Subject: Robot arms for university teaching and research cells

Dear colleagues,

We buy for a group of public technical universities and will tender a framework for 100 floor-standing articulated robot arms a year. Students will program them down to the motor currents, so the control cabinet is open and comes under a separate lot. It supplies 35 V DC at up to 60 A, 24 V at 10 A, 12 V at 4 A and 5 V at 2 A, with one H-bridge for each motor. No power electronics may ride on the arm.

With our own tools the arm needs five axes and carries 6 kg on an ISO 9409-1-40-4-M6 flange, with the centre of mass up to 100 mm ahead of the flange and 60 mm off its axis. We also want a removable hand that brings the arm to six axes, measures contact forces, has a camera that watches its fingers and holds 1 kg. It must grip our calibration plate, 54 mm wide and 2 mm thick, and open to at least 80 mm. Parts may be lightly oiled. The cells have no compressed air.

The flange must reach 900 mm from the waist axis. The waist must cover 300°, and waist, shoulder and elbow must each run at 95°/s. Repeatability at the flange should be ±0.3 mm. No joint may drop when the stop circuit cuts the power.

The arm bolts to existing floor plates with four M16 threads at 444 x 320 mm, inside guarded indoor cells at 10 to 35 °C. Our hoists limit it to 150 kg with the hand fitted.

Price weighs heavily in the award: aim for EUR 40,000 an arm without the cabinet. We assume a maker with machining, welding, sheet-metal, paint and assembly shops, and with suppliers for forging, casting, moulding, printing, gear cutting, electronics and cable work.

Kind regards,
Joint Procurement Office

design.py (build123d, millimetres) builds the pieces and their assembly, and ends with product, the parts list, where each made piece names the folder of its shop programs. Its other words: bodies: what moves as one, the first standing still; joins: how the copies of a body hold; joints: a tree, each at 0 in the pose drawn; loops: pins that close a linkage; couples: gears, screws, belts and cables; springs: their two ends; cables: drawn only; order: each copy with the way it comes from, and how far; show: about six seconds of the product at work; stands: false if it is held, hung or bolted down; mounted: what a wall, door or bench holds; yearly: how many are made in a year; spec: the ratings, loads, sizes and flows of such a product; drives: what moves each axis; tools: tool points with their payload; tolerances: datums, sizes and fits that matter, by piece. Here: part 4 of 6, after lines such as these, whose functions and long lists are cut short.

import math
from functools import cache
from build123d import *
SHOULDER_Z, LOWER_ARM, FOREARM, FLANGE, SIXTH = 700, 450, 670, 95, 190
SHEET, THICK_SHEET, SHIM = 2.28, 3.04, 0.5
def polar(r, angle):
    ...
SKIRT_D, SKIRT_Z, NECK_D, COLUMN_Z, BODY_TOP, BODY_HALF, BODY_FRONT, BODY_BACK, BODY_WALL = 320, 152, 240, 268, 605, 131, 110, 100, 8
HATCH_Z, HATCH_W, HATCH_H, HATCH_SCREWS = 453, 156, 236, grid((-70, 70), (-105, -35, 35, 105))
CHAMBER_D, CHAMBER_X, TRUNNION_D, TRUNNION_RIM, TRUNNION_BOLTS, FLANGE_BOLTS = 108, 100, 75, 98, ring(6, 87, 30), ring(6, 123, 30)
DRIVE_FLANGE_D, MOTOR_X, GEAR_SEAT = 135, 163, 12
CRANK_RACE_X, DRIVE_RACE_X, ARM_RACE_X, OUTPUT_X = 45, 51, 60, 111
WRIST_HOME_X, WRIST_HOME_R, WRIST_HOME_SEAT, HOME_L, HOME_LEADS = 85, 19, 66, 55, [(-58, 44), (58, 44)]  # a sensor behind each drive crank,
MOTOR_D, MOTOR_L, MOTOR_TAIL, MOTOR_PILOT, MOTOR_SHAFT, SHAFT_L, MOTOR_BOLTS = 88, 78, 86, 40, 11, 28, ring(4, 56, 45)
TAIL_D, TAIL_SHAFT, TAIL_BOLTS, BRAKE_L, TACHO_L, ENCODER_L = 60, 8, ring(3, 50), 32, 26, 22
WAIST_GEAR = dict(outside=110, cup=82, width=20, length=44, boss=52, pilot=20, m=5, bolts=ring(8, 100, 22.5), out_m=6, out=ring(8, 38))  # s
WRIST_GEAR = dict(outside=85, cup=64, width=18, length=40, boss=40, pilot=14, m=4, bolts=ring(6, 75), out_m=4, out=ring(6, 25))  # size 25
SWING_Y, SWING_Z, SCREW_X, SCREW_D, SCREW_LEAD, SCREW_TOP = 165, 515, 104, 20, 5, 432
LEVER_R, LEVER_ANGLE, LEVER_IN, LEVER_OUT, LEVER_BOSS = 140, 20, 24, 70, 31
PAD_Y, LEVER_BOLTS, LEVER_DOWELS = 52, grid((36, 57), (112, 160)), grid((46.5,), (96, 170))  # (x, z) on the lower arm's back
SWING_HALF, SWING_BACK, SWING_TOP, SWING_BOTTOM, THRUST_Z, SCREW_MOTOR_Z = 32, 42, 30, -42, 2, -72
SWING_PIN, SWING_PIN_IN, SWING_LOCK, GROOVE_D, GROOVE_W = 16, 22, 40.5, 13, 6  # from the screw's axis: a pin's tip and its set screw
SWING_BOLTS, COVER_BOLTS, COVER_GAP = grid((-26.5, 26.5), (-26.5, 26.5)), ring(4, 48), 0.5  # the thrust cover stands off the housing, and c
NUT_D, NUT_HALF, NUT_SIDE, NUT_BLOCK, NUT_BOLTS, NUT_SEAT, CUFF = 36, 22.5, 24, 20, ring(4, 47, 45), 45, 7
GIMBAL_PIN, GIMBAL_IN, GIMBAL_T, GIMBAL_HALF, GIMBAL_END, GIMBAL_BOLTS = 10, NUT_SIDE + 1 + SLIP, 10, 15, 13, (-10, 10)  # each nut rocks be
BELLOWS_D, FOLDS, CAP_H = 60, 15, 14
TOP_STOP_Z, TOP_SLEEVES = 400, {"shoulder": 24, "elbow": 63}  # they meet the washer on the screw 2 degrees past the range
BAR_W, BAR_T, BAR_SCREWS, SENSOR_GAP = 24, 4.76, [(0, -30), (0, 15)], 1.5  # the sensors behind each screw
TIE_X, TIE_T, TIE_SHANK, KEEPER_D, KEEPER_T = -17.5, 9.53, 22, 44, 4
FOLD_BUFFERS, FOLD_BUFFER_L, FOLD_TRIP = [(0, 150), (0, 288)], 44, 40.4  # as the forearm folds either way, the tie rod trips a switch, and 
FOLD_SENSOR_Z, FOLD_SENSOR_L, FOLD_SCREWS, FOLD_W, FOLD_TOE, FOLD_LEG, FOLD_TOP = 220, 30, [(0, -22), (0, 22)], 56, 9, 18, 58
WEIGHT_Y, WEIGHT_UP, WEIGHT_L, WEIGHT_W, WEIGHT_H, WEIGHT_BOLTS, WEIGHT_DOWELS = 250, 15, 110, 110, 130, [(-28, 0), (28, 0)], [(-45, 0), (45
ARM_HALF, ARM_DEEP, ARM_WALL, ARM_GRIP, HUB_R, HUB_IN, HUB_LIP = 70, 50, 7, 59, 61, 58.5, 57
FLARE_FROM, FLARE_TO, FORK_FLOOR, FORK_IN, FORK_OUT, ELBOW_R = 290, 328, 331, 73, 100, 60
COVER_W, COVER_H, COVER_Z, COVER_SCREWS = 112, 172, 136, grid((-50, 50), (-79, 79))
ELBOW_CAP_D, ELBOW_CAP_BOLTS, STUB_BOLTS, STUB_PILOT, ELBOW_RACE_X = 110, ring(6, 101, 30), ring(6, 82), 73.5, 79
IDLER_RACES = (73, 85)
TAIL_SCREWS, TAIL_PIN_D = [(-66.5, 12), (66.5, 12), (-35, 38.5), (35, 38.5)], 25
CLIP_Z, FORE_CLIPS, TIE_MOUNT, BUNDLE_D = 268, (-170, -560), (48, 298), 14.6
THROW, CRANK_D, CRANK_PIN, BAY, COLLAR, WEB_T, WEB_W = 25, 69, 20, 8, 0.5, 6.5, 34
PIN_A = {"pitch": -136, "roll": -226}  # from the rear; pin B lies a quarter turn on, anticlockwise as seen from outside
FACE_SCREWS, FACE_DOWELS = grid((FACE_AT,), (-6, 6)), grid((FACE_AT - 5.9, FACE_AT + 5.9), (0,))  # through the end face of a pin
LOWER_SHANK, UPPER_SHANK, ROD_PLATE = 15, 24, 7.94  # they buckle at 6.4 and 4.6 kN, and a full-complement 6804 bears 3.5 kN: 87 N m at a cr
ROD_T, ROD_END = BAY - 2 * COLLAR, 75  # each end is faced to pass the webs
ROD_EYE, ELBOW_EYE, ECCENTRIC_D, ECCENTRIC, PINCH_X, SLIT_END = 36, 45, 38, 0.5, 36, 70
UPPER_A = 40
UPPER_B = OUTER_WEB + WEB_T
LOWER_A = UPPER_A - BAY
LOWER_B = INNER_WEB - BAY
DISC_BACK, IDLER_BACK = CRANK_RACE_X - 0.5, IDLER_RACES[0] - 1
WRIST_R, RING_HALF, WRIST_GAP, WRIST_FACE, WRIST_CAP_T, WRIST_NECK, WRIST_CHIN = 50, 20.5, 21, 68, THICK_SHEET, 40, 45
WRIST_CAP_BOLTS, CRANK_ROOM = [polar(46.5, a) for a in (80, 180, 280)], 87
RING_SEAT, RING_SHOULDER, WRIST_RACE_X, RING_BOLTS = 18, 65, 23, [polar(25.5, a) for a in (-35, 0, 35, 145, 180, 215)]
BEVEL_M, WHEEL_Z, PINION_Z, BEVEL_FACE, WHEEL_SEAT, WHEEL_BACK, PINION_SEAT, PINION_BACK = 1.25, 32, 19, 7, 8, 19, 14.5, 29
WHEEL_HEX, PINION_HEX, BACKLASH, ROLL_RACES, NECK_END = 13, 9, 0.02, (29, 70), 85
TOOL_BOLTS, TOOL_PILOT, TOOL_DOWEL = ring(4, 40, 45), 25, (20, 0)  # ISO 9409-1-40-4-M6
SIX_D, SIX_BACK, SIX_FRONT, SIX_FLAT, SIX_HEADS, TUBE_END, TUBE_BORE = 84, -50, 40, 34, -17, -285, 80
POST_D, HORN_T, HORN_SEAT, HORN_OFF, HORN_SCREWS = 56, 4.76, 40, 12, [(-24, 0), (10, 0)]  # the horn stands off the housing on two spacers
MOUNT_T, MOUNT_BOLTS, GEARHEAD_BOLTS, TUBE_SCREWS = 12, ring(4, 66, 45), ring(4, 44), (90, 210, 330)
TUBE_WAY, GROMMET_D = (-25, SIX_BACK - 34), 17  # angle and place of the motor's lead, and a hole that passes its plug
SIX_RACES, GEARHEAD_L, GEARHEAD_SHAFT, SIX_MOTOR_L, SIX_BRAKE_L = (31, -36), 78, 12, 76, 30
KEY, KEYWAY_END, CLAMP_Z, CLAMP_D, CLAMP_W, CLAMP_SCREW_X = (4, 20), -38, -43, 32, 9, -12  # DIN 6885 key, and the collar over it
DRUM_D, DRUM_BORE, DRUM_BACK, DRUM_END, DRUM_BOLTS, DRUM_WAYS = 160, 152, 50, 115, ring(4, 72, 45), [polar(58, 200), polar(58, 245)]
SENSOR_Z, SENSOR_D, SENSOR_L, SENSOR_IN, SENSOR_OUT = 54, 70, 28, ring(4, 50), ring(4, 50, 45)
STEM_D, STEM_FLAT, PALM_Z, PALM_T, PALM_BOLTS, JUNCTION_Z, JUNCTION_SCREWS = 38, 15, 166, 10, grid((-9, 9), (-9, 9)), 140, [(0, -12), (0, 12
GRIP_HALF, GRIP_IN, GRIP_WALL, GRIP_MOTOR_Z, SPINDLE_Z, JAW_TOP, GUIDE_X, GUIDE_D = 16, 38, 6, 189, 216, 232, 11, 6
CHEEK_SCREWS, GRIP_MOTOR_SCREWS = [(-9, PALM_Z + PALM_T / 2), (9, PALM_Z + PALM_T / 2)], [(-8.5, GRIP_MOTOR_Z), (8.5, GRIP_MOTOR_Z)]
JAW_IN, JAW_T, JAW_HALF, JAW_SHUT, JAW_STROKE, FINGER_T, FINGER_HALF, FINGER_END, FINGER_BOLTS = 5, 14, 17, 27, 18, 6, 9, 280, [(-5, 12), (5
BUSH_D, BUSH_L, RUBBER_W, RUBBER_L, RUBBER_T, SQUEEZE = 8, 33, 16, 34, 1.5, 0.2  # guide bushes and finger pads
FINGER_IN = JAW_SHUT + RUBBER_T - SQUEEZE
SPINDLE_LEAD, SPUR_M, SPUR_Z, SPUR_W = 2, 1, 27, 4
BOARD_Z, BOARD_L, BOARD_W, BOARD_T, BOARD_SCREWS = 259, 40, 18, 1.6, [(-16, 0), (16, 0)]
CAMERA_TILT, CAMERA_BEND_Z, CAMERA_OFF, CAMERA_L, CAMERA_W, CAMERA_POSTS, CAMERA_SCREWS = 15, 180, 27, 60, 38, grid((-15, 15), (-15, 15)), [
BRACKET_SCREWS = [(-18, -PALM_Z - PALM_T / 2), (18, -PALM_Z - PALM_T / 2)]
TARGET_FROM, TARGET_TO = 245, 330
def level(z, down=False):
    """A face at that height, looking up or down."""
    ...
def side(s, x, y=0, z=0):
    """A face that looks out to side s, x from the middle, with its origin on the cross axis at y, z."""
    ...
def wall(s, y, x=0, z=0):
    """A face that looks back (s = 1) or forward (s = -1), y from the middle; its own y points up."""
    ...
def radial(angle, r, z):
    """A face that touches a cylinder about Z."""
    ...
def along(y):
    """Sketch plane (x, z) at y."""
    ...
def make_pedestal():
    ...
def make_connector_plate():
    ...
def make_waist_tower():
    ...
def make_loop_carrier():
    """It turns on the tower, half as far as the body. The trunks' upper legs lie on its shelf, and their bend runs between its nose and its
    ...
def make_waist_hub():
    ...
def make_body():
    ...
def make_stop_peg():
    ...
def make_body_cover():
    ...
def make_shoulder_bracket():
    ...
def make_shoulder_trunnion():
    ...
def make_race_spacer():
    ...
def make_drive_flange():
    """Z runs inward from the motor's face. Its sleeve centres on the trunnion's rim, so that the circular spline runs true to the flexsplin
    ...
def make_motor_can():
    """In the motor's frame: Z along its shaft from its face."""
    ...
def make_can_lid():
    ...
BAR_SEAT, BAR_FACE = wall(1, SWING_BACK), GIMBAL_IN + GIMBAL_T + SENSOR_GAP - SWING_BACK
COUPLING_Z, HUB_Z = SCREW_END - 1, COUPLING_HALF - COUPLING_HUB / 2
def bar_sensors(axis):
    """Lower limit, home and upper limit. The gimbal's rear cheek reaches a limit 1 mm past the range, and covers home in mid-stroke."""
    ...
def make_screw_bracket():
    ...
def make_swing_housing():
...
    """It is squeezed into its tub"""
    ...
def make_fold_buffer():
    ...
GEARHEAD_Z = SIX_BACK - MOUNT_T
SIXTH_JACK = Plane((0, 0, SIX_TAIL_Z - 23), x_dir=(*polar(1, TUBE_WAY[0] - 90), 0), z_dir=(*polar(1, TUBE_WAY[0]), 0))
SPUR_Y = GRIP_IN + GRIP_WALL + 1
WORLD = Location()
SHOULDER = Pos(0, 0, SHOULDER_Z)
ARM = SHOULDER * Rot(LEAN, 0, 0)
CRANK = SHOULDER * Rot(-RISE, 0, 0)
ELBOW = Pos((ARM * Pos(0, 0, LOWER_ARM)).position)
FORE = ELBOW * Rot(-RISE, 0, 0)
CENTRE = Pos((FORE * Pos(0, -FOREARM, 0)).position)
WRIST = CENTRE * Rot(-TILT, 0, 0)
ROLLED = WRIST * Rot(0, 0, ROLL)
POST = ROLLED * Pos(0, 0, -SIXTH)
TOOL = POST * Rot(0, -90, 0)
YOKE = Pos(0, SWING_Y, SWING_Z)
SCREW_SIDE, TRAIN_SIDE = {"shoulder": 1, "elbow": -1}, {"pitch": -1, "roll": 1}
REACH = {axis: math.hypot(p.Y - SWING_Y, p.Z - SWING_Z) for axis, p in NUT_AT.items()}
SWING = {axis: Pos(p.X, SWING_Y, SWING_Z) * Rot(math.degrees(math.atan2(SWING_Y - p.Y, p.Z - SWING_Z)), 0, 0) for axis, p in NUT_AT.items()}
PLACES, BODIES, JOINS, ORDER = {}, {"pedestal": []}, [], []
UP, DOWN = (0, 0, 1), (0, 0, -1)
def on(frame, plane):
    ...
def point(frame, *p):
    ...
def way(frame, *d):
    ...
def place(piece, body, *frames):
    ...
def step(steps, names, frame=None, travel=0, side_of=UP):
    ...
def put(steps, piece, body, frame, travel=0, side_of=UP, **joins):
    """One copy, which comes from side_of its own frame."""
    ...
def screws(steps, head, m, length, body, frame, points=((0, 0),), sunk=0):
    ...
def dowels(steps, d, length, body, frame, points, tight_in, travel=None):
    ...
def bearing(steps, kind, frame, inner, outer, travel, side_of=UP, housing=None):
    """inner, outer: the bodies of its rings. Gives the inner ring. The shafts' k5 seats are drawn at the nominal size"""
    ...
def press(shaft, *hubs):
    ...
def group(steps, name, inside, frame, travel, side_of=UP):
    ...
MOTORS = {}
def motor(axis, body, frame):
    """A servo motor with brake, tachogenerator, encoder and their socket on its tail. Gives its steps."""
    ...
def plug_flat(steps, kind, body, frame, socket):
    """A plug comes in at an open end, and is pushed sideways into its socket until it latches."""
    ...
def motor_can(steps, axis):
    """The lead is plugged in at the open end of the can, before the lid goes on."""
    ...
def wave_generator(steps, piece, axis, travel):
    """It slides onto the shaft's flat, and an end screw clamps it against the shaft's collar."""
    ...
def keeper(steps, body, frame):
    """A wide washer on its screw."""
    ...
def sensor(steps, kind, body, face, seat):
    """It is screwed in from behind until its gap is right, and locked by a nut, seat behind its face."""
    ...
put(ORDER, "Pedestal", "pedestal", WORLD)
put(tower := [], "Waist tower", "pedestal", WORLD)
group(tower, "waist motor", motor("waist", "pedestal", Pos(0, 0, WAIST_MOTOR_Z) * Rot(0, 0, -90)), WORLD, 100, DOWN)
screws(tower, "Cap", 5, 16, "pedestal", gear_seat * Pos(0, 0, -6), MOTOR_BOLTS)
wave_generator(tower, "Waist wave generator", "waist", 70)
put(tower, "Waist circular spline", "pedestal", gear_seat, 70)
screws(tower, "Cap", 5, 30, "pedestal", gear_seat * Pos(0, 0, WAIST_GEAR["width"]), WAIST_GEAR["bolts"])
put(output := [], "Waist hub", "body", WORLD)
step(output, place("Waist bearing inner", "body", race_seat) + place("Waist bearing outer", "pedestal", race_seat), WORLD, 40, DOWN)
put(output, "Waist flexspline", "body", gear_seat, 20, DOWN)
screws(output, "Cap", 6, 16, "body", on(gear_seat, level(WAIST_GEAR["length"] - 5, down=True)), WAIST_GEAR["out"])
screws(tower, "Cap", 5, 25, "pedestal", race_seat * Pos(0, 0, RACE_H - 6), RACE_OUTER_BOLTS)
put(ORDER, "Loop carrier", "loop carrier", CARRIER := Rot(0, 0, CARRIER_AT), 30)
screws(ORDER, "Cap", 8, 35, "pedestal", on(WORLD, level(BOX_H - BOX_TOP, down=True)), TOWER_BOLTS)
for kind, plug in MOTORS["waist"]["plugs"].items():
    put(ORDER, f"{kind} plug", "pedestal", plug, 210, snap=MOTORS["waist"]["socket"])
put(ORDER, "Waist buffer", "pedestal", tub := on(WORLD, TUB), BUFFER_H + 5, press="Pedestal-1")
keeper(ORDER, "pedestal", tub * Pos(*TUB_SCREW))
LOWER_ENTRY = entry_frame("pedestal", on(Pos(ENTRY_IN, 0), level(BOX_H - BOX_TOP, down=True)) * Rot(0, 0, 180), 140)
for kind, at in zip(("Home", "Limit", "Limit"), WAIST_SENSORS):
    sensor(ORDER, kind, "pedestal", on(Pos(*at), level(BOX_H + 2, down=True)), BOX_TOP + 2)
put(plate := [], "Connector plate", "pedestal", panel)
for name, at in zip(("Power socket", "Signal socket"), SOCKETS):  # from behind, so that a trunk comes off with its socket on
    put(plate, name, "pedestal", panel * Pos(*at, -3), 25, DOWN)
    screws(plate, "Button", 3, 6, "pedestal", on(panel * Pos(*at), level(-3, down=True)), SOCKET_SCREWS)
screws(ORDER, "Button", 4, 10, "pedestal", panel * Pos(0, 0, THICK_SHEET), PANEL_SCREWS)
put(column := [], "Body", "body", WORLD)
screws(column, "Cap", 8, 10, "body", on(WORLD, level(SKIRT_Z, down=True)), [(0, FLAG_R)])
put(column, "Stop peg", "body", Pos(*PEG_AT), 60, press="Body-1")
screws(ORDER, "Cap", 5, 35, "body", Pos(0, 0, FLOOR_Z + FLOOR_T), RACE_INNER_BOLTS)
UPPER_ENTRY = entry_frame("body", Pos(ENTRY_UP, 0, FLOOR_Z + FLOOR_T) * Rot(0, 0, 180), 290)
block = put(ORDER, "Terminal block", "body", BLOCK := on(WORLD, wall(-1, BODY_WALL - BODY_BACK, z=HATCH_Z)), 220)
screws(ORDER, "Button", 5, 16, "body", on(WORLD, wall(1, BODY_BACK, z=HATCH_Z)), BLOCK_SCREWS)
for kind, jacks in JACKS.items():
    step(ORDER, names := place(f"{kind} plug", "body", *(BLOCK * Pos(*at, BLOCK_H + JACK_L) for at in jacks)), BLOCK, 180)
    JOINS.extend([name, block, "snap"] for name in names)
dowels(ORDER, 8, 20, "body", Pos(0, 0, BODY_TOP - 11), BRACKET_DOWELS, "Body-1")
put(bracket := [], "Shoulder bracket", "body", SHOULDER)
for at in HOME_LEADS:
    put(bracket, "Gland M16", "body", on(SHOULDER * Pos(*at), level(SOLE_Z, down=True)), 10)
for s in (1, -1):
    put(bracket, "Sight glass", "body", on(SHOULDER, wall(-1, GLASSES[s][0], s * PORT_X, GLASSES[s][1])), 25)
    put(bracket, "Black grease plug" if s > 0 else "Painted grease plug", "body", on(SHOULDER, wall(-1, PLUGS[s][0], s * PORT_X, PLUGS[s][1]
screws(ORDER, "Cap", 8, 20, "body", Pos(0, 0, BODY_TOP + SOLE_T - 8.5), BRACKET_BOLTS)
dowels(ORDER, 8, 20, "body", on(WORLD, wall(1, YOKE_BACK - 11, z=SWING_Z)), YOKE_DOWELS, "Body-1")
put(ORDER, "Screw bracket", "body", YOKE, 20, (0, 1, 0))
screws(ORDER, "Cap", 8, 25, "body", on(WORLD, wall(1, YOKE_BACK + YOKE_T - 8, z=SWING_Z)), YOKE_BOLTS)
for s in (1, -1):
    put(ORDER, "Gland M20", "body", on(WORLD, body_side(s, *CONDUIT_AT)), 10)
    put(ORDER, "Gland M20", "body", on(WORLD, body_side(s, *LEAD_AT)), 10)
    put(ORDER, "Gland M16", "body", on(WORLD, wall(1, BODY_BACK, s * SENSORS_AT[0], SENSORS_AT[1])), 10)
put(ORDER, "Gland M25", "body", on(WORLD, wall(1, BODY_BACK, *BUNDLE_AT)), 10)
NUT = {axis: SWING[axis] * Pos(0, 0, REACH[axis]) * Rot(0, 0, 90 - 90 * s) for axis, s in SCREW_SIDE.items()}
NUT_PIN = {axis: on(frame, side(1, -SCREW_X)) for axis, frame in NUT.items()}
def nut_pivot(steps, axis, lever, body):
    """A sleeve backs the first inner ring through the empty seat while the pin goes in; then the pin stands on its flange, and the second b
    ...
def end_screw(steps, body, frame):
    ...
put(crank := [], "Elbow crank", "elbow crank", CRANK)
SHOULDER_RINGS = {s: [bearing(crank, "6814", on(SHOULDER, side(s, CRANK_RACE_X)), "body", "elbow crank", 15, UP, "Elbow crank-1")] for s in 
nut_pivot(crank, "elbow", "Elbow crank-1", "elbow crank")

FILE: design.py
put(crank, "Shim", "elbow gimbal", NUT_PIN["elbow"] * Pos(0, 0, LEVER_IN - 2), 15, DOWN)
put(lever := [], "Shoulder lever", "lower arm", ARM)
nut_pivot(lever, "shoulder", "Shoulder lever-1", "lower arm")
end_screw(lever, "shoulder gimbal", on(NUT_PIN["shoulder"], level(LEVER_IN, down=True)))
put(arm := [], "Lower arm", "lower arm", ARM)
dowels(arm, 6, 14, "lower arm", on(ARM, wall(1, PAD_Y - 7)), [(-x, z) for x, z in LEVER_DOWELS], "Lower arm-1")
for at in FOLD_BUFFERS:
    put(arm, "Fold buffer", "lower arm", on(ARM, FOLD_SEAT) * Pos(*at), 10)
put(switch := [], "Fold bracket", "lower arm", fold := on(ARM, FOLD_SEAT) * Pos(0, FOLD_SENSOR_Z))
put(switch, "Fold sensor", "lower arm", FOLD_SENSOR := on(fold, side(1, TIE_T / 2 + SENSOR_GAP, 0, FOLD_EYE)), FOLD_SENSOR_L)
for x, end in ((FOLD_LEG - 4, DOWN), (FOLD_LEG + SHEET, UP)):
    put(switch, "Lock nut", "lower arm", on(fold, side(1, x, 0, FOLD_EYE)), 20, end)
group(arm, "fold switch", switch, fold, 10)
screws(arm, "Button", 5, 10, "lower arm", fold * Pos(0, 0, SHEET), FOLD_SCREWS)
group(arm, "crank", crank, ARM, 130, (0, 1, 0))
for s in (1, -1):
    put(arm, "Race spacer", "body", on(SHOULDER, side(s, 0)), 20)
    SHOULDER_RINGS[s].append(bearing(arm, "6814", on(SHOULDER, side(s, ARM_RACE_X)), "body", "lower arm", 15, UP, "Lower arm-1"))
tie_frame = on(ARM, Plane((ARM.inverse() * CRANK * Pos(TIE_X - TIE_T / 2, LEVER_R, 0)).position, x_dir=UP, z_dir=(1, 0, 0)))
put(tie := [], "Tie rod", "tie rod", tie_frame)
tie_rings = [bearing(tie, "6904", tie_frame * Pos(x, 0, (TIE_T - 9) / 2), body, "tie rod", 12, UP, "Tie rod-1") for x, body in ((0, "elbow gimbal"), (LOWER_ARM, "forearm"))]
group(arm, "tie rod", tie, tie_frame, 18)
press("Elbow nut pin-1", tie_rings[0])
put(arm, "Tie keeper", "elbow gimbal", pin_end := on(NUT_PIN["elbow"], level(-TIE_X - 4.5, down=True)), 10)
end_screw(arm, "elbow gimbal", pin_end * Pos(0, 0, KEEPER_T))
group(arm, "lever", lever, ARM, 60, (0, 1, 0))
screws(arm, "Cap", 8, 45, "lower arm", on(ARM, wall(1, PAD_Y + 28)), [(-x, z) for x, z in LEVER_BOLTS], 70)
group(ORDER, "lower arm", arm, WORLD, 150)


# Wrist linkage and wrist drives
def pin_frame(hub, s, angle, x, toward=(0, 1, 0)):
    """On a crank pin, x from the middle; Z points outward."""
    return on(hub, Plane((s * x, *polar(THROW, angle)), x_dir=toward, z_dir=(s, 0, 0)))


def crank_frame(hub, s, angle):
    return on(hub, Plane((0, 0, 0), x_dir=(0, *polar(1, angle)), z_dir=(s, 0, 0)))


PIN_B = {axis: PIN_A[axis] + 90 * s for axis, s in TRAIN_SIDE.items()}

RODS = {"Lower rod": (LOWER_ARM, LOWER_SHANK, 16, way(ARM, *DOWN)), "Upper rod": (FOREARM, UPPER_SHANK, 20, way(FORE, 0, -1, 0))}  # length, shank, pinch screw, way from the elbow


def rod(piece, body, s, angle, bay, ends):
    """A push rod with its eccentric at the elbow; ends are the bodies of its pins. Gives its steps and the inner rings."""
    length, shank, pinch, toward = RODS[piece]
    at = pin_frame(ELBOW, s, angle, bay, toward)
    frame = at * Pos(length, 0, BAY - COLLAR) * Rot(0, 0, -math.degrees(ECCENTRIC / length)) * Pos(-length, 0, 0) * Rot(180, 0, 0)
    name = put(steps := [], piece, body, frame)
    eccentric = put(steps, "Eccentric", body, at * Pos(0, ECCENTRIC, COLLAR) * Rot(0, 0, -90), 10, clamp=name)
    screws(steps, "Cap", 3, pinch, body, on(frame, wall(-1, shank / 2, PINCH_X, ROD_T / 2)))
    return steps, [bearing(steps, "6804", at * Pos(x, 0, COLLAR), end, body, 10, UP, seat) for x, end, seat in zip((0, length), ends, (eccentric, name))]


def rod_pair(axis, piece, outer, inner, webs):
    """Two rods on two webs, built on the bench. outer, inner: (letter, angle, bay); webs: (piece, body, hub), the elbow's first. Gives the steps and the webs."""
    s, ends = TRAIN_SIDE[axis], [body for web, body, hub in webs]
    (steps, outer_rings), (last, inner_rings) = (rod(piece, f"{axis} {piece.lower()} {letter}", s, angle, bay, ends) for letter, angle, bay in (outer, inner))
    names = [put(steps, web, body, crank_frame(hub, s, PIN_A[axis]), BAY + 2, DOWN) for web, body, hub in webs]
    group(steps, f"{axis} {piece.lower()} {inner[0]}", last, crank_frame(ELBOW, s, 0), BAY + 2, DOWN)
    for name, *rings in zip(names, outer_rings, inner_rings):
        press(name, *rings)
    return steps, names


def crank_disc(piece, body, frame, face, travel, web):
    """A crank's shaft goes onto a pin of its web, with two dowels in its face."""
    name = put(steps := [], piece, body, frame)
    step(steps, pins := place("Dowel 5x10", body, *(frame * Pos(*p, face - 6) for p in FACE_DOWELS)), frame, 10, DOWN)
    press(name, *pins)
    press(web, *pins)
    group(ORDER, f"{body} crank", steps, frame, travel)
    return name


ELBOW_WEBS = {}
for axis, s in TRAIN_SIDE.items():
    drive, idler, out, shaft_frame = f"{axis} drive", f"{axis} idler", on(SHOULDER, side(s, 0)), crank_frame(SHOULDER, s, PIN_A[axis])
    ladder, webs = rod_pair(axis, "Lower rod", ("A", PIN_A[axis], LOWER_A), ("B", PIN_B[axis], LOWER_B), (("Lower web", idler, ELBOW), ("Lower web", drive, SHOULDER)))
    for body, hub in ((idler, ELBOW), (drive, SHOULDER)):
        keeper(ladder, body, on(pin_frame(hub, s, PIN_B[axis], LOWER_B), level(0, down=True)))
    group(ORDER, f"{axis} lower rods", ladder, ARM, 560)
    shaft = crank_disc("Drive crank", drive, shaft_frame, UPPER_A, 100, webs[1])
    ELBOW_WEBS[axis] = webs[0]
    screws(ORDER, "Cap", 5, 14, drive, shaft_frame * Pos(0, 0, DISC_BACK), FACE_SCREWS, 75)

    trunnion = put(cartridge := [], "Shoulder trunnion", "body", out)
    put(cartridge, "Shoulder shim", "body", out * Pos(0, 0, ARM_RACE_X + 10), 26, DOWN)
    put(cartridge, "Shaft seal", "body", out * Pos(0, 0, OUTPUT_X - 17), 20, press=trunnion)
    press(shaft, *[bearing(cartridge, "6907", out * Pos(0, 0, z), drive, "body", 18, end, trunnion) for z, end in ((DRIVE_RACE_X, DOWN), (OUTPUT_X - 10, UP))])
    group(ORDER, f"{axis} trunnion", cartridge, out, 100)
    press(trunnion, *SHOULDER_RINGS[s])
    screws(ORDER, "Cap", 5, 20, "body", out * Pos(0, 0, CHAMBER_X + 8), TRUNNION_BOLTS)
    cup = on(shaft_frame, level(MOTOR_X - GEAR_SEAT, down=True))
    put(ORDER, "Wrist flexspline", drive, cup, 30, DOWN)
    screws(ORDER, "Cap", 4, 12, drive, on(cup, level(WRIST_GEAR["length"] - 5, down=True)), WRIST_GEAR["out"])

    flange = on(out, level(MOTOR_X, down=True))
    put(unit := [], "Drive flange", "body", flange)
    group(unit, f"{axis} motor", motor(axis, "body", flange * Rot(0, 0, -90 * s)), flange, 35, DOWN)
    screws(unit, "Cap", 5, 16, "body", flange * Pos(0, 0, GEAR_SEAT - 6), MOTOR_BOLTS)
    wave_generator(unit, "Wrist wave generator", axis, 35)
    put(unit, "Wrist circular spline", "body", flange * Pos(0, 0, GEAR_SEAT), 35)
    screws(unit, "Cap", 4, 25, "body", flange * Pos(0, 0, GEAR_SEAT + WRIST_GEAR["width"]), WRIST_GEAR["bolts"])
    put(unit, "O-ring", "body", flange * Pos(0, 0, MOTOR_X - BODY_HALF + 0.9), 35)
    group(ORDER, f"{axis} drive unit", unit, out, 60)
    screws(ORDER, "Cap", 5, 30, "body", out * Pos(0, 0, MOTOR_X - 12), FLANGE_BOLTS)
    motor_can(ORDER, axis)
    sensor(ORDER, "Home", "body", on(SHOULDER, wall(1, WRIST_HOME_R, s * WRIST_HOME_X)), WRIST_HOME_SEAT - WRIST_HOME_R)
put(ORDER, "Body cover", "body", hatch := on(WORLD, wall(-1, BODY_FRONT, z=HATCH_Z)), 10)
screws(ORDER, "Button", 4, 10, "body", hatch * Pos(0, 0, SHEET), HATCH_SCREWS)


# Screw units
def cuff_clamp(steps, body, frame, z):
    """The open band is wrapped round a cuff, hooked, and pinched shut."""
    steps.append({"put": (names := place("Bellows clamp", body, frame * Pos(0, 0, z) * Rot(0, 0, 90))), "in_place": "wound"})
    return names[0]


for axis, s in SCREW_SIDE.items():
    frame, nut_frame, swing, rotor, nut, gimbal = SWING[axis], NUT[axis], f"{axis} swing", f"{axis} rotor", f"{axis} nut", f"{axis} gimbal"
    turned = frame * Rot(0, 0, 90 + 45 * s)
    screw = put(spindle := [], "Ball screw", rotor, turned)
    housing = put(unit := [], "Swing housing", swing, frame)
    press(screw, *[bearing(spindle, "7202", frame * Pos(0, 0, THRUST_Z + z), rotor, swing, 75, DOWN, housing) for z in (11, 0)])
    put(spindle, "Shaft nut", rotor, frame * Pos(0, 0, THRUST_Z - 5), 50, DOWN)
    coupling = put(spindle, "Coupling", rotor, hubs := turned * Pos(0, 0, COUPLING_Z), 20, DOWN, clamp=screw)
    screws(spindle, "Cap", 3, 12, rotor, on(hubs, HUB_SEATS[0]))
    group(unit, f"{axis} spindle", spindle, frame, 100)
    cover = put(unit, "Thrust cover", swing, frame, 410)
    screws(unit, "Cap", 4, 12, swing, frame * Pos(0, 0, SWING_TOP + 4), COVER_BOLTS)
    for t in (1, -1):
        put(unit, "Swing bush", swing, on(frame, side(t, SWING_HALF)), 14, press=housing)
    steps = motor(axis, swing, turned * Pos(0, 0, SCREW_MOTOR_Z))
    put(steps, "Motor adapter", swing, turned, 35)
    screws(steps, "Cap", 5, 20, swing, turned * Pos(0, 0, SWING_BOTTOM - 18), MOTOR_BOLTS, 18)
    motor_can(steps, axis)
    group(unit, f"{axis} motor", steps, frame, 35, DOWN)
    screws(unit, "Cap", 5, 80, swing, frame * Pos(0, 0, SWING_TOP), SWING_BOLTS)
    screws(unit, "Cap", 3, 12, rotor, on(hubs, HUB_SEATS[1]), sunk=MOTOR_D / 2)
    JOINS.append([coupling, MOTORS[axis]["by"][1], "clamp"])
    put(unit, "Stop sleeve", swing, frame * Pos(0, 0, SWING_TOP + 8 + CUFF), 400, glue=cover)
    lower = put(unit, f"{axis.capitalize()} lower bellows", nut, frame * Pos(0, 0, SWING_TOP + 8), 400)
    rocker = put(block := [], "Nut block", nut, nut_frame)
    for t in (1, -1):
        put(block, "Gimbal bush", nut, on(nut_frame, wall(t, NUT_SIDE)), 8, press=rocker)
    ball_nut = put(block, "Ball nut", nut, nut_frame, 50)
    seat = put(block, "Bellows seat", nut, nut_frame, 10)
    screws(block, "Cap", 5, 30, nut, nut_frame * Pos(0, 0, NUT_SEAT - 5.5), NUT_BOLTS)
    put(block, f"{axis.capitalize()} top sleeve", nut, nut_frame * Pos(0, 0, NUT_SEAT + CUFF), 10, glue=seat)
    group(unit, f"{axis} nut", block, frame, 310)
    put(unit, "Stop washer", rotor, frame * Pos(0, 0, TOP_STOP_Z), 30)
    put(unit, "Shaft nut", rotor, frame * Pos(0, 0, TOP_STOP_Z + 3), 30)
    upper = put(unit, f"{axis.capitalize()} upper bellows", nut, frame * Pos(0, 0, REACH[axis] + NUT_SEAT), 240)
    cap = put(top := [], "Screw cap", f"{axis} cap", frame)
    press(screw, bearing(top, "6000", frame * Pos(0, 0, CAP_RACE_Z), rotor, f"{axis} cap", 15, DOWN, cap))
    group(unit, f"{axis} cap", top, frame, 20)
    cuff_clamp(unit, swing, frame, SWING_TOP + 8 + CUFF / 2)
    cuff_clamp(unit, f"{axis} cap", frame, SCREW_TOP - CAP_H - CUFF / 2)
    for bellows, spigot, z in ((lower, ball_nut, -NUT_BLOCK - CUFF / 2), (upper, seat, NUT_SEAT + CUFF / 2)):
        JOINS += [[cuff_clamp(unit, nut, frame, REACH[axis] + z), bellows, "clamp"], [bellows, spigot, "clamp"]]
    cheeks = [on(nut_frame, along(y)) for y in (-GIMBAL_IN, GIMBAL_IN + GIMBAL_T)]
    for seat, z, out in zip(cheeks, (GIMBAL_T - 16, 0), (UP, DOWN)):
        name = put(cheek := [], "Gimbal cheek", gimbal, seat)
        put(cheek, "Dowel 10x16", gimbal, seat * Pos(0, 0, z), 20, out, press=name)
        group(unit, name.lower(), cheek, seat, 10, out)
    put(unit, f"{axis.capitalize()} sensor bar", swing, bar := on(frame, BAR_SEAT), 10)
    screws(unit, "Button", 5, 12, swing, bar * Pos(0, 0, BAR_T), BAR_SCREWS)
    for kind, at in zip(("Limit", "Home", "Limit"), bar_sensors(axis)):
        sensor(unit, kind, swing, bar * Pos(*at, BAR_FACE), BAR_T - BAR_FACE)
    group(ORDER, f"{axis} screw unit", unit, frame, 120, (0, 1, 0))
    for t in (1, -1):
        put(ORDER, "Swing pin", "body", on(YOKE * Pos(s * SCREW_X, 0, 0), side(t, SWING_PIN_IN)), 28, press="Screw bracket-1")
    screws(ORDER, "Set", 5, 20, "body", on(YOKE, wall(1, GROOVE_D / 2 + 20, s * SCREW_X)), [(-SWING_LOCK, 0), (SWING_LOCK, 0)], 4)
    screws(ORDER, "Cap", 5, 45, gimbal, on(nut_frame, side(1, GIMBAL_END)), PIN_BOLTS)
dowels(ORDER, 8, 20, "elbow crank", on(CRANK, wall(1, WEIGHT_Y - 11)), WEIGHT_DOWELS, "Elbow crank-1")
put(ORDER, "Counterweight", "elbow crank", CRANK, 20, (0, 1, 0))
screws(ORDER, "Cap", 10, 80, "elbow crank", on(CRANK, wall(1, WEIGHT_Y + WEIGHT_L - 45)), WEIGHT_BOLTS)

# Wrist and forearm
put(wrist := [], "Wrist housing", "wrist", WRIST)
roll_rings = [bearing(wrist, "6002", WRIST * Pos(0, 0, -z - 9), "flange", "wrist", travel, end, "Wrist housing-1") for z, travel, end in zip(ROLL_RACES, (95, 20), (UP, DOWN))]
put(wrist, "Flange seal", "wrist", WRIST * Pos(0, 0, -NECK_END + 0.5), 10, DOWN, press="Wrist housing-1")
press(put(wrist, "Roll shaft", "flange", ROLLED, 80, DOWN), *roll_rings)
put(wrist, "Pinion shim", "flange", ROLLED * Pos(0, 0, -PINION_BACK), 85)
put(wrist, "Bevel pinion", "flange", on(ROLLED, level(0, down=True)), 85, DOWN, press="Roll shaft-1")
put(wrist, "Washer M4", "flange", ROLLED * Pos(0, 0, -PINION_SEAT), 70)
screws(wrist, "Button", 4, 8, "flange", ROLLED * Pos(0, 0, -PINION_SEAT + 1))
put(wrist, "Bore plug", "wrist", WRIST * Pos(0, 0, WRIST_R - 7), 10, press="Wrist housing-1")
put(fore := [], "Forearm", "forearm", FORE)
group(fore, "wrist", wrist, FORE, 110, (0, -1, 0))
left, right, roll_crank = on(WRIST, side(-1, 0)), on(WRIST, side(1, 0)), crank_frame(CENTRE, 1, PIN_A["roll"])
wrist_rings = [bearing(fore, "6812", frame * Pos(0, 0, WRIST_RACE_X), "wrist", "forearm", 50, UP, "Forearm-1") for frame in (left, right)]
put(fore, "Wrist trunnion", "wrist", right, 55, press=wrist_rings[1])
screws(fore, "Cap", 4, 20, "wrist", right * Pos(0, 0, WRIST_RACE_X + 7), RING_BOLTS)
crank_ring = bearing(fore, "6002", right * Pos(0, 0, WRIST_RACE_X + 1), "roll crank", "wrist", 50, UP, "Wrist trunnion-1")
put(fore, "Roll crank", "roll crank", roll_crank, 100)
put(fore, "Bevel wheel", "roll crank", crank_frame(CENTRE, -1, PIN_A["roll"]), 65, press="Roll crank-1")
put(fore, "Wheel shim", "roll crank", left * Pos(0, 0, WHEEL_BACK - SHIM), 55)
put(fore, "Wrist shim", "wrist", left * Pos(0, 0, WRIST_RACE_X + 10), 40)
put(fore, "Pitch crank", "wrist", left, 55, press=wrist_rings[0])
screws(fore, "Cap", 4, 25, "wrist", left * Pos(0, 0, RING_SEAT + 17), RING_BOLTS)
press("Roll crank-1", crank_ring, bearing(fore, "6901", left * Pos(0, 0, WHEEL_BACK), "roll crank", "wrist", 55, UP, "Pitch crank-1"))
put(fore, "Washer M5", "roll crank", left * Pos(0, 0, WHEEL_BACK + 6), 50)
screws(fore, "Button", 5, 8, "roll crank", left * Pos(0, 0, WHEEL_BACK + 7.2))
WRIST_ENDS = {"pitch": "wrist", "roll": "roll crank"}
group(ORDER, "forearm", fore, ARM, 130)
for axis, s in TRAIN_SIDE.items():
    idler, end, out, shaft_frame = f"{axis} idler", WRIST_ENDS[axis], on(FORE, side(s, 0)), crank_frame(ELBOW, s, PIN_B[axis])
    ladder, webs = rod_pair(axis, "Upper rod", ("B", PIN_B[axis], UPPER_B), ("A", PIN_A[axis], UPPER_A), (("Idler web", idler, ELBOW), ("Wrist web", end, CENTRE)))
    dipped = {"at": point(CENTRE, 0, 0, 0), "axis": (1, 0, 0), "angle": -0.5}  # the elbow's end goes in low, under the rim of the tail
    ORDER += [{"group": f"{axis} upper rods", "steps": ladder}, {"put": [f"@{axis} upper rods"], "turn": dipped, "path": [(s * COLLAR, 0, 0), way(FORE, 0, 8, 2), way(FORE, 0, 900, 0)]}]
    for web, body, hub, mate in zip(webs, (idler, end), (ELBOW, CENTRE), (ELBOW_WEBS[axis], f"{axis.capitalize()} crank-1")):
        press(mate, *dowels(ORDER, 5, 14, body, crank_frame(hub, s, PIN_A[axis]) * Pos(0, 0, UPPER_A - 4), FACE_DOWELS, web, 70))
        screws(ORDER, "Cap", 5, 14, body, crank_frame(hub, s, PIN_A[axis]) * Pos(0, 0, UPPER_B - 5.5), FACE_SCREWS, 50)
    keeper(ORDER, end, pin_frame(CENTRE, s, PIN_B[axis], UPPER_B + BAY))
    shaft = crank_disc("Idler crank", idler, shaft_frame, UPPER_B + BAY, 50, webs[0])
    screws(ORDER, "Cap", 6, 16, idler, shaft_frame * Pos(0, 0, IDLER_BACK - 6), FACE_SCREWS, 35)
    trunnion, (near, far) = put(cartridge := [], "Elbow trunnion", "forearm", out), IDLER_RACES
    press(shaft, bearing(cartridge, "7907", out * Pos(0, 0, near), idler, "forearm", 16, DOWN, trunnion))
    put(cartridge, "Idler shim", idler, out * Pos(0, 0, near + 10), 16)
    press(shaft, bearing(cartridge, "7907", out * Pos(0, 0, far), idler, "forearm", 16, UP, trunnion))
    group(ORDER, f"{axis} elbow trunnion", cartridge, out, 60)
    put(ORDER, "Idler washer", idler, out * Pos(0, 0, far + 10), 10)
    screws(ORDER, "Button", 6, 12, idler, out * Pos(0, 0, far + 12))
    screws(ORDER, "Cap", 4, 10, "forearm", out * Pos(0, 0, ARM_HALF + 4), STUB_BOLTS)
    press(trunnion, bearing(ORDER, "6814", out * Pos(0, 0, ELBOW_RACE_X), "forearm", "lower arm", 25, UP, "Lower arm-1"))
    put(ORDER, "Elbow shim", "lower arm", out * Pos(0, 0, ELBOW_RACE_X + 10), 15)
    put(ORDER, "Elbow cap", "lower arm", cap := on(ARM, side(s, 0, 0, LOWER_ARM)), 15)
    screws(ORDER, "Button", 4, 10, "lower arm", cap * Pos(0, 0, FORK_OUT + 3), ELBOW_CAP_BOLTS)
    put(ORDER, "Wrist cap", "forearm", cap := on(FORE, side(s, WRIST_FACE, -FOREARM)), 10)
    screws(ORDER, "Button", 3, 8, "forearm", cap * Pos(0, 0, WRIST_CAP_T), WRIST_CAP_BOLTS)
for s in (1, -1):
    ORDER.append({"put": place("Tie keeper", "forearm", on(FORE, side(s, s * TIE_X + 4.5, LEVER_R))), "path": [(s, 0, 0), way(FORE, 0, 100, 0)]})
press(put(ORDER, "Tail pin", "forearm", on(FORE, side(1, 0, LEVER_R)), 140), "Forearm-1", tie_rings[1])
put(ORDER, "Tail sleeve", "forearm", tail := on(FORE, side(-1, 0, LEVER_R)), 55)
screws(ORDER, "Button", 6, 16, "forearm", tail * Pos(0, 0, ARM_HALF - 3))
put(ORDER, "Tail cover", "forearm", tail := on(FORE, TAIL_END), 10)
screws(ORDER, "Button", 3, 8, "forearm", tail * Pos(0, 0, SHEET), TAIL_SCREWS)
put(ORDER, "Arm cover", "lower arm", cover := on(ARM, wall(-1, ARM_DEEP, z=COVER_Z)), 10)
screws(ORDER, "Button", 4, 8, "lower arm", cover * Pos(0, 0, SHEET), COVER_SCREWS)
CLIPS = [("lower arm", on(ARM, CLIP_SEAT)), *(("forearm", on(FORE, fore_side(y)) * Rot(0, 0, -90)) for y in FORE_CLIPS)]
for body, frame in CLIPS:
    put(ORDER, "Cable clip", body, frame, 10)
    screws(ORDER, "Button", 5, 8, body, frame * Pos(0, 0, 1.5))
put(ORDER, "Tie mount", "lower arm", mount := on(ARM, wall(-1, ARM_DEEP, *TIE_MOUNT)), 10, glue="Lower arm-1")
ORDER.append({"put": place("Mount tie", "lower arm", mount), "in_place": "threaded"})
JOINS.append(["Mount tie-1", "Tie mount-1", "linked"])

# Sixth axis
put(sixth := [], "Sixth housing", "flange", TOOL)
sixth_rings = [bearing(sixth, kind, TOOL * Pos(0, 0, z), "gripper", "flange", 25, end, "Sixth housing-1") for kind, z, end in zip(("6904", "6903"), SIX_RACES, (UP, DOWN))]
put(sixth, "Drum back", "flange", TOOL, 10)
screws(sixth, "Button", 4, 10, "flange", TOOL * Pos(0, 0, SIX_FRONT + 5), DRUM_BOLTS)
press(put(sixth, "Sixth shaft", "gripper", TOOL, 110), *sixth_rings)
sixth.append({"put": place("Circlip", "gripper", TOOL * Pos(0, 0, SIX_RACES[1] - 1)), "in_place": "opened"})
put(collar := [], "Clamp collar", "gripper", TOOL * Pos(0, 0, CLAMP_Z), clamp="Sixth shaft-1")
screws(collar, "Cap", 3, 12, "gripper", on(TOOL, wall(1, 4, CLAMP_SCREW_X, CLAMP_Z)))
group(sixth, "collar", collar, TOOL, 25, DOWN)
step(drive := [], place("Sixth gearhead", "flange", TOOL) + place("Sixth carrier", "gripper", TOOL) + place("Sixth stator", "flange", TOOL) + place("Sixth rotor", "turn rotor", TOOL))
put(drive, "Gearhead mount", "flange", TOOL, 35)
screws(drive, "Cap", 4, 16, "flange", TOOL * Pos(0, 0, SIX_BACK - 5), GEARHEAD_BOLTS)
group(sixth, "sixth drive", drive, TOOL, 25, DOWN)
screws(sixth, "Cap", 4, 20, "flange", on(TOOL, level(GEARHEAD_Z, down=True)), MOUNT_BOLTS)
put(tube := [], "Motor tube", "flange", TOOL)
put(tube, "Grommet", "flange", GROMMET := on(TOOL, radial(TUBE_WAY[0], SIX_D / 2, TUBE_WAY[1])), 10)
group(sixth, "motor tube", tube, TOOL, 230, DOWN)
plug_flat(sixth, "Arm", "flange", SIXTH_PLUG := on(TOOL, SIXTH_JACK), "Sixth stator-1")
put(sixth, "Tube lid", "flange", TOOL, 15, DOWN)
for angle, z in TUBE_SEATS:
    screws(sixth, "Button", 3, 6, "flange", on(TOOL, radial(angle, SIX_D / 2, z)))
put(sixth, "Drum", "flange", TOOL, 20, glue="Drum back-1")
dowels(sixth, 6, 14, "flange", POST * Pos(0, 0, SIX_FLAT - 7), [TOOL_DOWEL], "Sixth housing-1")
put(sixth, "Wrist post", "flange", POST, 12)
horn = on(POST, wall(-1, HORN_SEAT))
step(sixth, place("Horn spacer", "flange", *(horn * Pos(*at) for at in HORN_SCREWS)), horn, 10)
put(sixth, "Cable horn", "flange", horn * Pos(0, 0, HORN_OFF), 10)
screws(sixth, "Button", 5, 25, "flange", horn * Pos(0, 0, HORN_OFF + HORN_T), HORN_SCREWS)
put(ORDER, "Dowel 6x14", "flange", POST * Pos(*TOOL_DOWEL, POST_TOP - 7), 12, DOWN, press="Roll shaft-1")
group(ORDER, "sixth axis", sixth, POST, 15, DOWN)
screws(ORDER, "Cap", 6, 120, "flange", on(POST, level(SIX_HEADS, down=True)), TOOL_BOLTS)
put(ORDER, "Force sensor", "gripper", TOOL, 70)
screws(ORDER, "Cap", 5, 20, "gripper", TOOL * Pos(0, 0, SENSOR_Z + 12), SENSOR_IN)
put(ORDER, "Gripper stem", "gripper", TOOL, 45)
screws(ORDER, "Cap", 5, 16, "gripper", TOOL * Pos(0, 0, SENSOR_Z + SENSOR_L + 8), SENSOR_OUT)
put(ORDER, "Gripper plug", "gripper", junction := on(TOOL, JUNCTION_SEAT), 10)
screws(ORDER, "Button", 3, 16, "gripper", junction * Pos(0, 0, 10), JUNCTION_SCREWS)

# Gripper
put(ORDER, "Gripper palm", "gripper", TOOL, 10)
screws(ORDER, "Cap", 4, 12, "gripper", TOOL * Pos(0, 0, PALM_Z + PALM_T - 4.5), PALM_BOLTS)
JAWS = {"far": TOOL, "near": TOOL * Rot(0, 0, 180)}
SPINDLE, GRIP_MOTOR = (on(TOOL, Plane((0, 0, z), x_dir=UP, z_dir=(0, 1, 0))) for z in (SPINDLE_Z, GRIP_MOTOR_Z))
cheek = put(slide := [], "Gripper cheek", "gripper", far := on(TOOL, wall(1, GRIP_IN)))
spindle_rings = [bearing(slide, "624", SPINDLE * Pos(0, 0, GRIP_IN), "spindle", "gripper", 8, DOWN, cheek)]
step(slide, place("Grip motor", "gripper", GRIP_MOTOR * Pos(0, 0, GRIP_IN)) + place("Grip motor shaft", "grip rotor", GRIP_MOTOR * Pos(0, 0, GRIP_IN)), SPINDLE, 20, DOWN)
screws(slide, "Cap", 2, 8, "gripper", far * Pos(0, 0, GRIP_WALL - 2.2), GRIP_MOTOR_SCREWS)
guides = [put(slide, "Guide rod", "gripper", SPINDLE * Pos(0, x, -GRIP_IN - GRIP_WALL), 10, DOWN, press=cheek) for x in (-GUIDE_X, GUIDE_X)]
step(jaws := [], place("Spindle", "spindle", SPINDLE) + [name for jaw, hand in (("far", "Right"), ("near", "Left")) for name in place(f"{hand} nut", f"{jaw} jaw", on(JAWS[jaw], wall(1, JAW_IN, z=SPINDLE_Z)))])
for (jaw, frame), nut in zip(JAWS.items(), ("Right nut-1", "Left nut-1")):
    name = put(jaws, "Jaw", f"{jaw} jaw", frame, 55, (0, 1, 0), press=nut)
    put(jaws, "Guide bush", f"{jaw} jaw", on(frame, wall(-1, -JAW_IN - JAW_T, -GUIDE_X, SPINDLE_Z)), BUSH_L + 2, DOWN, glue=name)
group(slide, "jaws", jaws, SPINDLE, 105, DOWN)
for frame, body in ((SPINDLE, "spindle"), (GRIP_MOTOR, "grip rotor")):
    put(gear := [], "Spur gear", body, frame * Pos(0, 0, SPUR_Y))
    put(gear, "Set screw M3x4", body, on(frame, side(1, 5.5, 0, SPUR_Y + SPUR_W + 3)), 6)
    group(slide, f"{body} gear", gear, frame, 14)
group(ORDER, "jaw slide", slide, TOOL, 15)
screws(ORDER, "Button", 3, 12, "gripper", far * Pos(0, 0, GRIP_WALL), CHEEK_SCREWS)
cheek = put(end := [], "Gripper cheek", "gripper", near := on(TOOL, wall(-1, GRIP_IN)))
spindle_rings.append(bearing(end, "624", SPINDLE * Pos(0, 0, -GRIP_IN - 5), "spindle", "gripper", 8, UP, cheek))
group(ORDER, "near cheek", end, near, 10)
screws(ORDER, "Button", 3, 12, "gripper", near * Pos(0, 0, GRIP_WALL), CHEEK_SCREWS)
press(cheek, *guides)
press("Spindle-1", *spindle_rings)
for jaw, frame in JAWS.items():
    name = put(ORDER, "Finger", f"{jaw} jaw", frame, 10)
    screws(ORDER, "Cap", 3, 8, f"{jaw} jaw", frame * Pos(0, 0, JAW_TOP + FINGER_T - 3), FINGER_BOLTS)
    put(ORDER, "Finger pad", f"{jaw} jaw", on(frame, wall(-1, -FINGER_IN, z=FINGER_END - 1 - RUBBER_L / 2)), 10, glue=name)
put(ORDER, "Finger board", "near jaw", BOARD := on(TOOL, wall(-1, FINGER_IN + FINGER_T, z=BOARD_Z)) * Rot(0, 0, 90), 10)
screws(ORDER, "Cap", 2, 6, "near jaw", BOARD * Pos(0, 0, BOARD_T), BOARD_SCREWS)
put(eye := [], "Camera bracket", "gripper", TOOL)
put(eye, "Camera", "gripper", CAMERA := on(TOOL, CAMERA_SEAT), 10)
step(eye, place("Standoff", "gripper", *(CAMERA * Pos(*p) for p in CAMERA_POSTS)), CAMERA, 45)
screws(eye, "Button", 3, 6, "gripper", on(CAMERA, level(-SHEET, down=True)), CAMERA_POSTS)
screws(eye, "Button", 3, 8, "gripper", on(CAMERA, level(-SHEET, down=True)), CAMERA_SCREWS)
put(eye, "Lens", "gripper", CAMERA * Pos(0, 0, 38), 30)
put(eye, "Lens guard", "gripper", CAMERA * Pos(0, 0, CAMERA_L), 10)
screws(eye, "Button", 3, 6, "gripper", CAMERA * Pos(0, 0, CAMERA_L + SHEET), CAMERA_POSTS)
group(ORDER, "camera", eye, TOOL, 20, (-1, 0, 0))
screws(ORDER, "Button", 3, 8, "gripper", on(TOOL, side(-1, GRIP_HALF + SHEET)), BRACKET_SCREWS)

put(ORDER, "Target plate", "far jaw", on(TOOL, Plane((-1, 0, (TARGET_FROM + TARGET_TO) / 2), x_dir=UP, z_dir=(1, 0, 0))), 45, (1, 0, 0))

# The outer cables make a loop beside the wrist, which a band of tape and a cable tie keep together. Its top stays with the forearm.
LOOP = [("forearm", (92, -34, 184)), ("forearm", (134, -32, 214)), ("forearm", (183, -32, 194)), ("flange", (178, -32, 135)), ("flange", (104, -34, 60)), ("flange", (62, -50, 20))]
for name, k in (("Tape band", 2), ("Cable tie", 4)):
    before, at, after = (Vector(p) for body, p in LOOP[k - 1:k + 2])
    ORDER.append({"put": place(name, LOOP[k][0], on(POST, Plane(at, z_dir=(at - before).normalized() + (after - at).normalized()))), "in_place": "wound"})

if __name__ == "__main__":
    assembly = Compound(children=[
        *[at * make_pedestal() for at in PLACES["Pedestal"]],  # Pedestal
        *[at * make_waist_tower() for at in PLACES["Waist tower"]],  # Waist tower
        *[at * make_motor_stator() for at in PLACES["Motor stator"]],  # Motor stator
        *[at * make_motor_rotor() for at in PLACES["Motor rotor"]],  # Motor rotor
        *[at * make_tail_case(BRAKE_L) for at in PLACES["Brake case"]],  # Brake case
        *[at * make_tail_rotor(BRAKE_L, 6) for at in PLACES["Brake rotor"]],  # Brake rotor
        *[at * make_tail_case(TACHO_L) for at in PLACES["Tacho case"]],  # Tacho case
        *[at * make_tail_rotor(TACHO_L, 14) for at in PLACES["Tacho rotor"]],  # Tacho rotor
        *[at * make_tail_case(ENCODER_L) for at in PLACES["Encoder case"]],  # Encoder case
        *[at * make_tail_rotor(ENCODER_L, 1) for at in PLACES["Encoder rotor"]],  # Encoder rotor
        *[at * make_motor_socket() for at in PLACES["Motor socket"]],  # Motor socket
        *[at * make_cap_screw(4, 90) for at in PLACES["Cap screw M4x90"]],  # Cap screw M4x90
        *[at * make_cap_screw(5, 16) for at in PLACES["Cap screw M5x16"]],  # Cap screw M5x16
        *[at * make_wave_generator(WAIST_GEAR) for at in PLACES["Waist wave generator"]],  # Waist wave generator
        *[at * make_ring(5.3, 15, 1.2) for at in PLACES["Washer M5"]],  # Washer M5
        *[at * make_button_screw(5, 8) for at in PLACES["Button screw M5x8"]],  # Button screw M5x8
        *[at * make_circular_spline(WAIST_GEAR) for at in PLACES["Waist circular spline"]],  # Waist circular spline
        *[at * make_cap_screw(5, 30) for at in PLACES["Cap screw M5x30"]],  # Cap screw M5x30
        *[at * make_waist_hub() for at in PLACES["Waist hub"]],  # Waist hub
        *[at * make_waist_race(True) for at in PLACES["Waist bearing inner"]],  # Waist bearing inner
        *[at * make_waist_race(False) for at in PLACES["Waist bearing outer"]],  # Waist bearing outer
        *[at * make_flexspline(WAIST_GEAR) for at in PLACES["Waist flexspline"]],  # Waist flexspline
        *[at * make_cap_screw(6, 16) for at in PLACES["Cap screw M6x16"]],  # Cap screw M6x16
        *[at * make_cap_screw(5, 25) for at in PLACES["Cap screw M5x25"]],  # Cap screw M5x25
        *[at * make_cap_screw(8, 35) for at in PLACES["Cap screw M8x35"]],  # Cap screw M8x35
        *[at * make_plug("Motor") for at in PLACES["Motor plug"]],  # Motor plug
        *[at * make_plug("Feedback") for at in PLACES["Feedback plug"]],  # Feedback plug
        *[at * make_loop_carrier() for at in PLACES["Loop carrier"]],  # Loop carrier
        *[at * make_entry_frame() for at in PLACES["Entry frame"]],  # Entry frame
        *[at * make_waist_buffer() for at in PLACES["Waist buffer"]],  # Waist buffer
        *[at * make_ring(5.3, 35, 1.5) for at in PLACES["Keeper washer"]],  # Keeper washer
        *[at * make_gland(20) for at in PLACES["Gland M20"]],  # Gland M20
        *[at * make_dowel(8, HOME_L) for at in PLACES["Home sensor"]],  # Home sensor
        *[at * make_lock_nut() for at in PLACES["Lock nut"]],  # Lock nut
        *[at * make_dowel(8, HOME_L) for at in PLACES["Limit sensor"]],  # Limit sensor
        *[at * make_connector_plate() for at in PLACES["Connector plate"]],  # Connector plate
        *[at * make_button_screw(4, 10) for at in PLACES["Button screw M4x10"]],  # Button screw M4x10
        *[at * make_socket() for at in PLACES["Power socket"]],  # Power socket
        *[at * make_button_screw(3, 6) for at in PLACES["Button screw M3x6"]],  # Button screw M3x6
        *[at * make_socket() for at in PLACES["Signal socket"]],  # Signal socket
        *[at * make_body() for at in PLACES["Body"]],  # Body
        *[at * make_cap_screw(8, 10) for at in PLACES["Cap screw M8x10"]],  # Cap screw M8x10
        *[at * make_stop_peg() for at in PLACES["Stop peg"]],  # Stop peg
        *[at * make_cap_screw(5, 35) for at in PLACES["Cap screw M5x35"]],  # Cap screw M5x35
        *[at * make_terminal_block() for at in PLACES["Terminal block"]],  # Terminal block
        *[at * make_button_screw(5, 16) for at in PLACES["Button screw M5x16"]],  # Button screw M5x16
        *[at * make_cap_screw(4, 16) for at in PLACES["Cap screw M4x16"]],  # Cap screw M4x16
        *[at * make_plug("Trunk") for at in PLACES["Trunk plug"]],  # Trunk plug
        *[at * make_plug("Arm") for at in PLACES["Arm plug"]],  # Arm plug
        *[at * make_plug("Sensor") for at in PLACES["Sensor plug"]],  # Sensor plug
        *[at * make_dowel(8, 20) for at in PLACES["Dowel 8x20"]],  # Dowel 8x20
        *[at * make_shoulder_bracket() for at in PLACES["Shoulder bracket"]],  # Shoulder bracket
        *[at * make_gland(16) for at in PLACES["Gland M16"]],  # Gland M16
        *[at * make_gland(25) for at in PLACES["Gland M25"]],  # Gland M25
        *[at * make_port_plug(True) for at in PLACES["Sight glass"]],  # Sight glass
        *[at * make_port_plug(False) for at in PLACES["Black grease plug"]],  # Black grease plug
        *[at * make_port_plug(False) for at in PLACES["Painted grease plug"]],  # Painted grease plug
        *[at * make_cap_screw(8, 20) for at in PLACES["Cap screw M8x20"]],  # Cap screw M8x20
        *[at * make_screw_bracket() for at in PLACES["Screw bracket"]],  # Screw bracket
        *[at * make_cap_screw(8, 25) for at in PLACES["Cap screw M8x25"]],  # Cap screw M8x25
        *[at * make_elbow_crank() for at in PLACES["Elbow crank"]],  # Elbow crank
        *[at * make_inner_ring("6814") for at in PLACES["Bearing 6814 inner"]],  # Bearing 6814 inner
        *[at * make_outer_ring("6814") for at in PLACES["Bearing 6814 outer"]],  # Bearing 6814 outer
        *[at * make_inner_ring("6204") for at in PLACES["Bearing 6204 inner"]],  # Bearing 6204 inner
        *[at * make_outer_ring("6204") for at in PLACES["Bearing 6204 outer"]],  # Bearing 6204 outer
        *[at * make_elbow_nut_pin() for at in PLACES["Elbow nut pin"]],  # Elbow nut pin
        *[at * make_ring(20.05, 28, 2) for at in PLACES["Shim"]],  # Shim
        *[at * make_shoulder_lever() for at in PLACES["Shoulder lever"]],  # Shoulder lever
        *[at * make_shoulder_nut_pin() for at in PLACES["Shoulder nut pin"]],  # Shoulder nut pin
        *[at * make_end_washer() for at in PLACES["End washer"]],  # End washer
        *[at * make_button_screw(6, 12) for at in PLACES["Button screw M6x12"]],  # Button screw M6x12
        *[at * make_lower_arm() for at in PLACES["Lower arm"]],  # Lower arm
        *[at * make_dowel(6, 14) for at in PLACES["Dowel 6x14"]],  # Dowel 6x14
        *[at * make_fold_buffer() for at in PLACES["Fold buffer"]],  # Fold buffer
        *[at * make_dowel(8, FOLD_SENSOR_L) for at in PLACES["Fold sensor"]],  # Fold sensor
        *[at * make_fold_bracket() for at in PLACES["Fold bracket"]],  # Fold bracket
        *[at * make_button_screw(5, 10) for at in PLACES["Button screw M5x10"]],  # Button screw M5x10
        *[at * make_button_screw(5, 12) for at in PLACES["Button screw M5x12"]],  # Button screw M5x12
        *[at * make_race_spacer() for at in PLACES["Race spacer"]],  # Race spacer
        *[at * make_tie_rod() for at in PLACES["Tie rod"]],  # Tie rod
        *[at * make_inner_ring("6904") for at in PLACES["Bearing 6904 inner"]],  # Bearing 6904 inner
        *[at * make_outer_ring("6904") for at in PLACES["Bearing 6904 outer"]],  # Bearing 6904 outer
        *[at * make_tie_keeper() for at in PLACES["Tie keeper"]],  # Tie keeper
        *[at * make_cap_screw(8, 45) for at in PLACES["Cap screw M8x45"]],  # Cap screw M8x45
        *[at * make_lower_rod() for at in PLACES["Lower rod"]],  # Lower rod
        *[at * make_eccentric() for at in PLACES["Eccentric"]],  # Eccentric
        *[at * make_cap_screw(3, 16) for at in PLACES["Cap screw M3x16"]],  # Cap screw M3x16
        *[at * make_inner_ring("6804") for at in PLACES["Bearing 6804 inner"]],  # Bearing 6804 inner
        *[at * make_outer_ring("6804") for at in PLACES["Bearing 6804 outer"]],  # Bearing 6804 outer
        *[at * make_lower_web() for at in PLACES["Lower web"]],  # Lower web
        *[at * make_drive_crank() for at in PLACES["Drive crank"]],  # Drive crank
        *[at * make_dowel(5, 10) for at in PLACES["Dowel 5x10"]],  # Dowel 5x10
        *[at * make_cap_screw(5, 14) for at in PLACES["Cap screw M5x14"]],  # Cap screw M5x14
        *[at * make_shoulder_trunnion() for at in PLACES["Shoulder trunnion"]],  # Shoulder trunnion
        *[at * make_ring(70.1, 74.8, SHIM) for at in PLACES["Shoulder shim"]],  # Shoulder shim
        *[at * make_ring(35, 50, 7) for at in PLACES["Shaft seal"]],  # Shaft seal
        *[at * make_inner_ring("6907") for at in PLACES["Bearing 6907 inner"]],  # Bearing 6907 inner
        *[at * make_outer_ring("6907") for at in PLACES["Bearing 6907 outer"]],  # Bearing 6907 outer
        *[at * make_cap_screw(5, 20) for at in PLACES["Cap screw M5x20"]],  # Cap screw M5x20
        *[at * make_flexspline(WRIST_GEAR) for at in PLACES["Wrist flexspline"]],  # Wrist flexspline
        *[at * make_cap_screw(4, 12) for at in PLACES["Cap screw M4x12"]],  # Cap screw M4x12
        *[at * make_drive_flange() for at in PLACES["Drive flange"]],  # Drive flange
        *[at * make_tail_case(BRAKE_L) for at in PLACES["Wrist brake case"]],  # Wrist brake case
        *[at * make_tail_rotor(BRAKE_L, 4) for at in PLACES["Wrist brake rotor"]],  # Wrist brake rotor
        *[at * make_wave_generator(WRIST_GEAR) for at in PLACES["Wrist wave generator"]],  # Wrist wave generator
        *[at * make_circular_spline(WRIST_GEAR) for at in PLACES["Wrist circular spline"]],  # Wrist circular spline
        *[at * make_cap_screw(4, 25) for at in PLACES["Cap screw M4x25"]],  # Cap screw M4x25
        *[at * make_o_ring() for at in PLACES["O-ring"]],  # O-ring
        *[at * make_motor_can() for at in PLACES["Motor can"]],  # Motor can
        *[at * make_gland(20) for at in PLACES["Can gland"]],  # Can gland
        *[at * make_can_lid() for at in PLACES["Can lid"]],  # Can lid
        *[at * make_button_screw(3, 8) for at in PLACES["Button screw M3x8"]],  # Button screw M3x8
        *[at * make_body_cover() for at in PLACES["Body cover"]],  # Body cover
        *[at * make_ball_screw() for at in PLACES["Ball screw"]],  # Ball screw
        *[at * make_swing_housing() for at in PLACES["Swing housing"]],  # Swing housing
        *[at * make_inner_ring("7202") for at in PLACES["Bearing 7202 inner"]],  # Bearing 7202 inner
        *[at * make_outer_ring("7202") for at in PLACES["Bearing 7202 outer"]],  # Bearing 7202 outer
        *[at * make_ring(15, 25, 5) for at in PLACES["Shaft nut"]],  # Shaft nut
        *[at * make_coupling() for at in PLACES["Coupling"]],  # Coupling
        *[at * make_thrust_cover() for at in PLACES["Thrust cover"]],  # Thrust cover
        *[at * make_flanged_bush(SWING_PIN, 12, 24) for at in PLACES["Swing bush"]],  # Swing bush
        *[at * make_motor_adapter() for at in PLACES["Motor adapter"]],  # Motor adapter
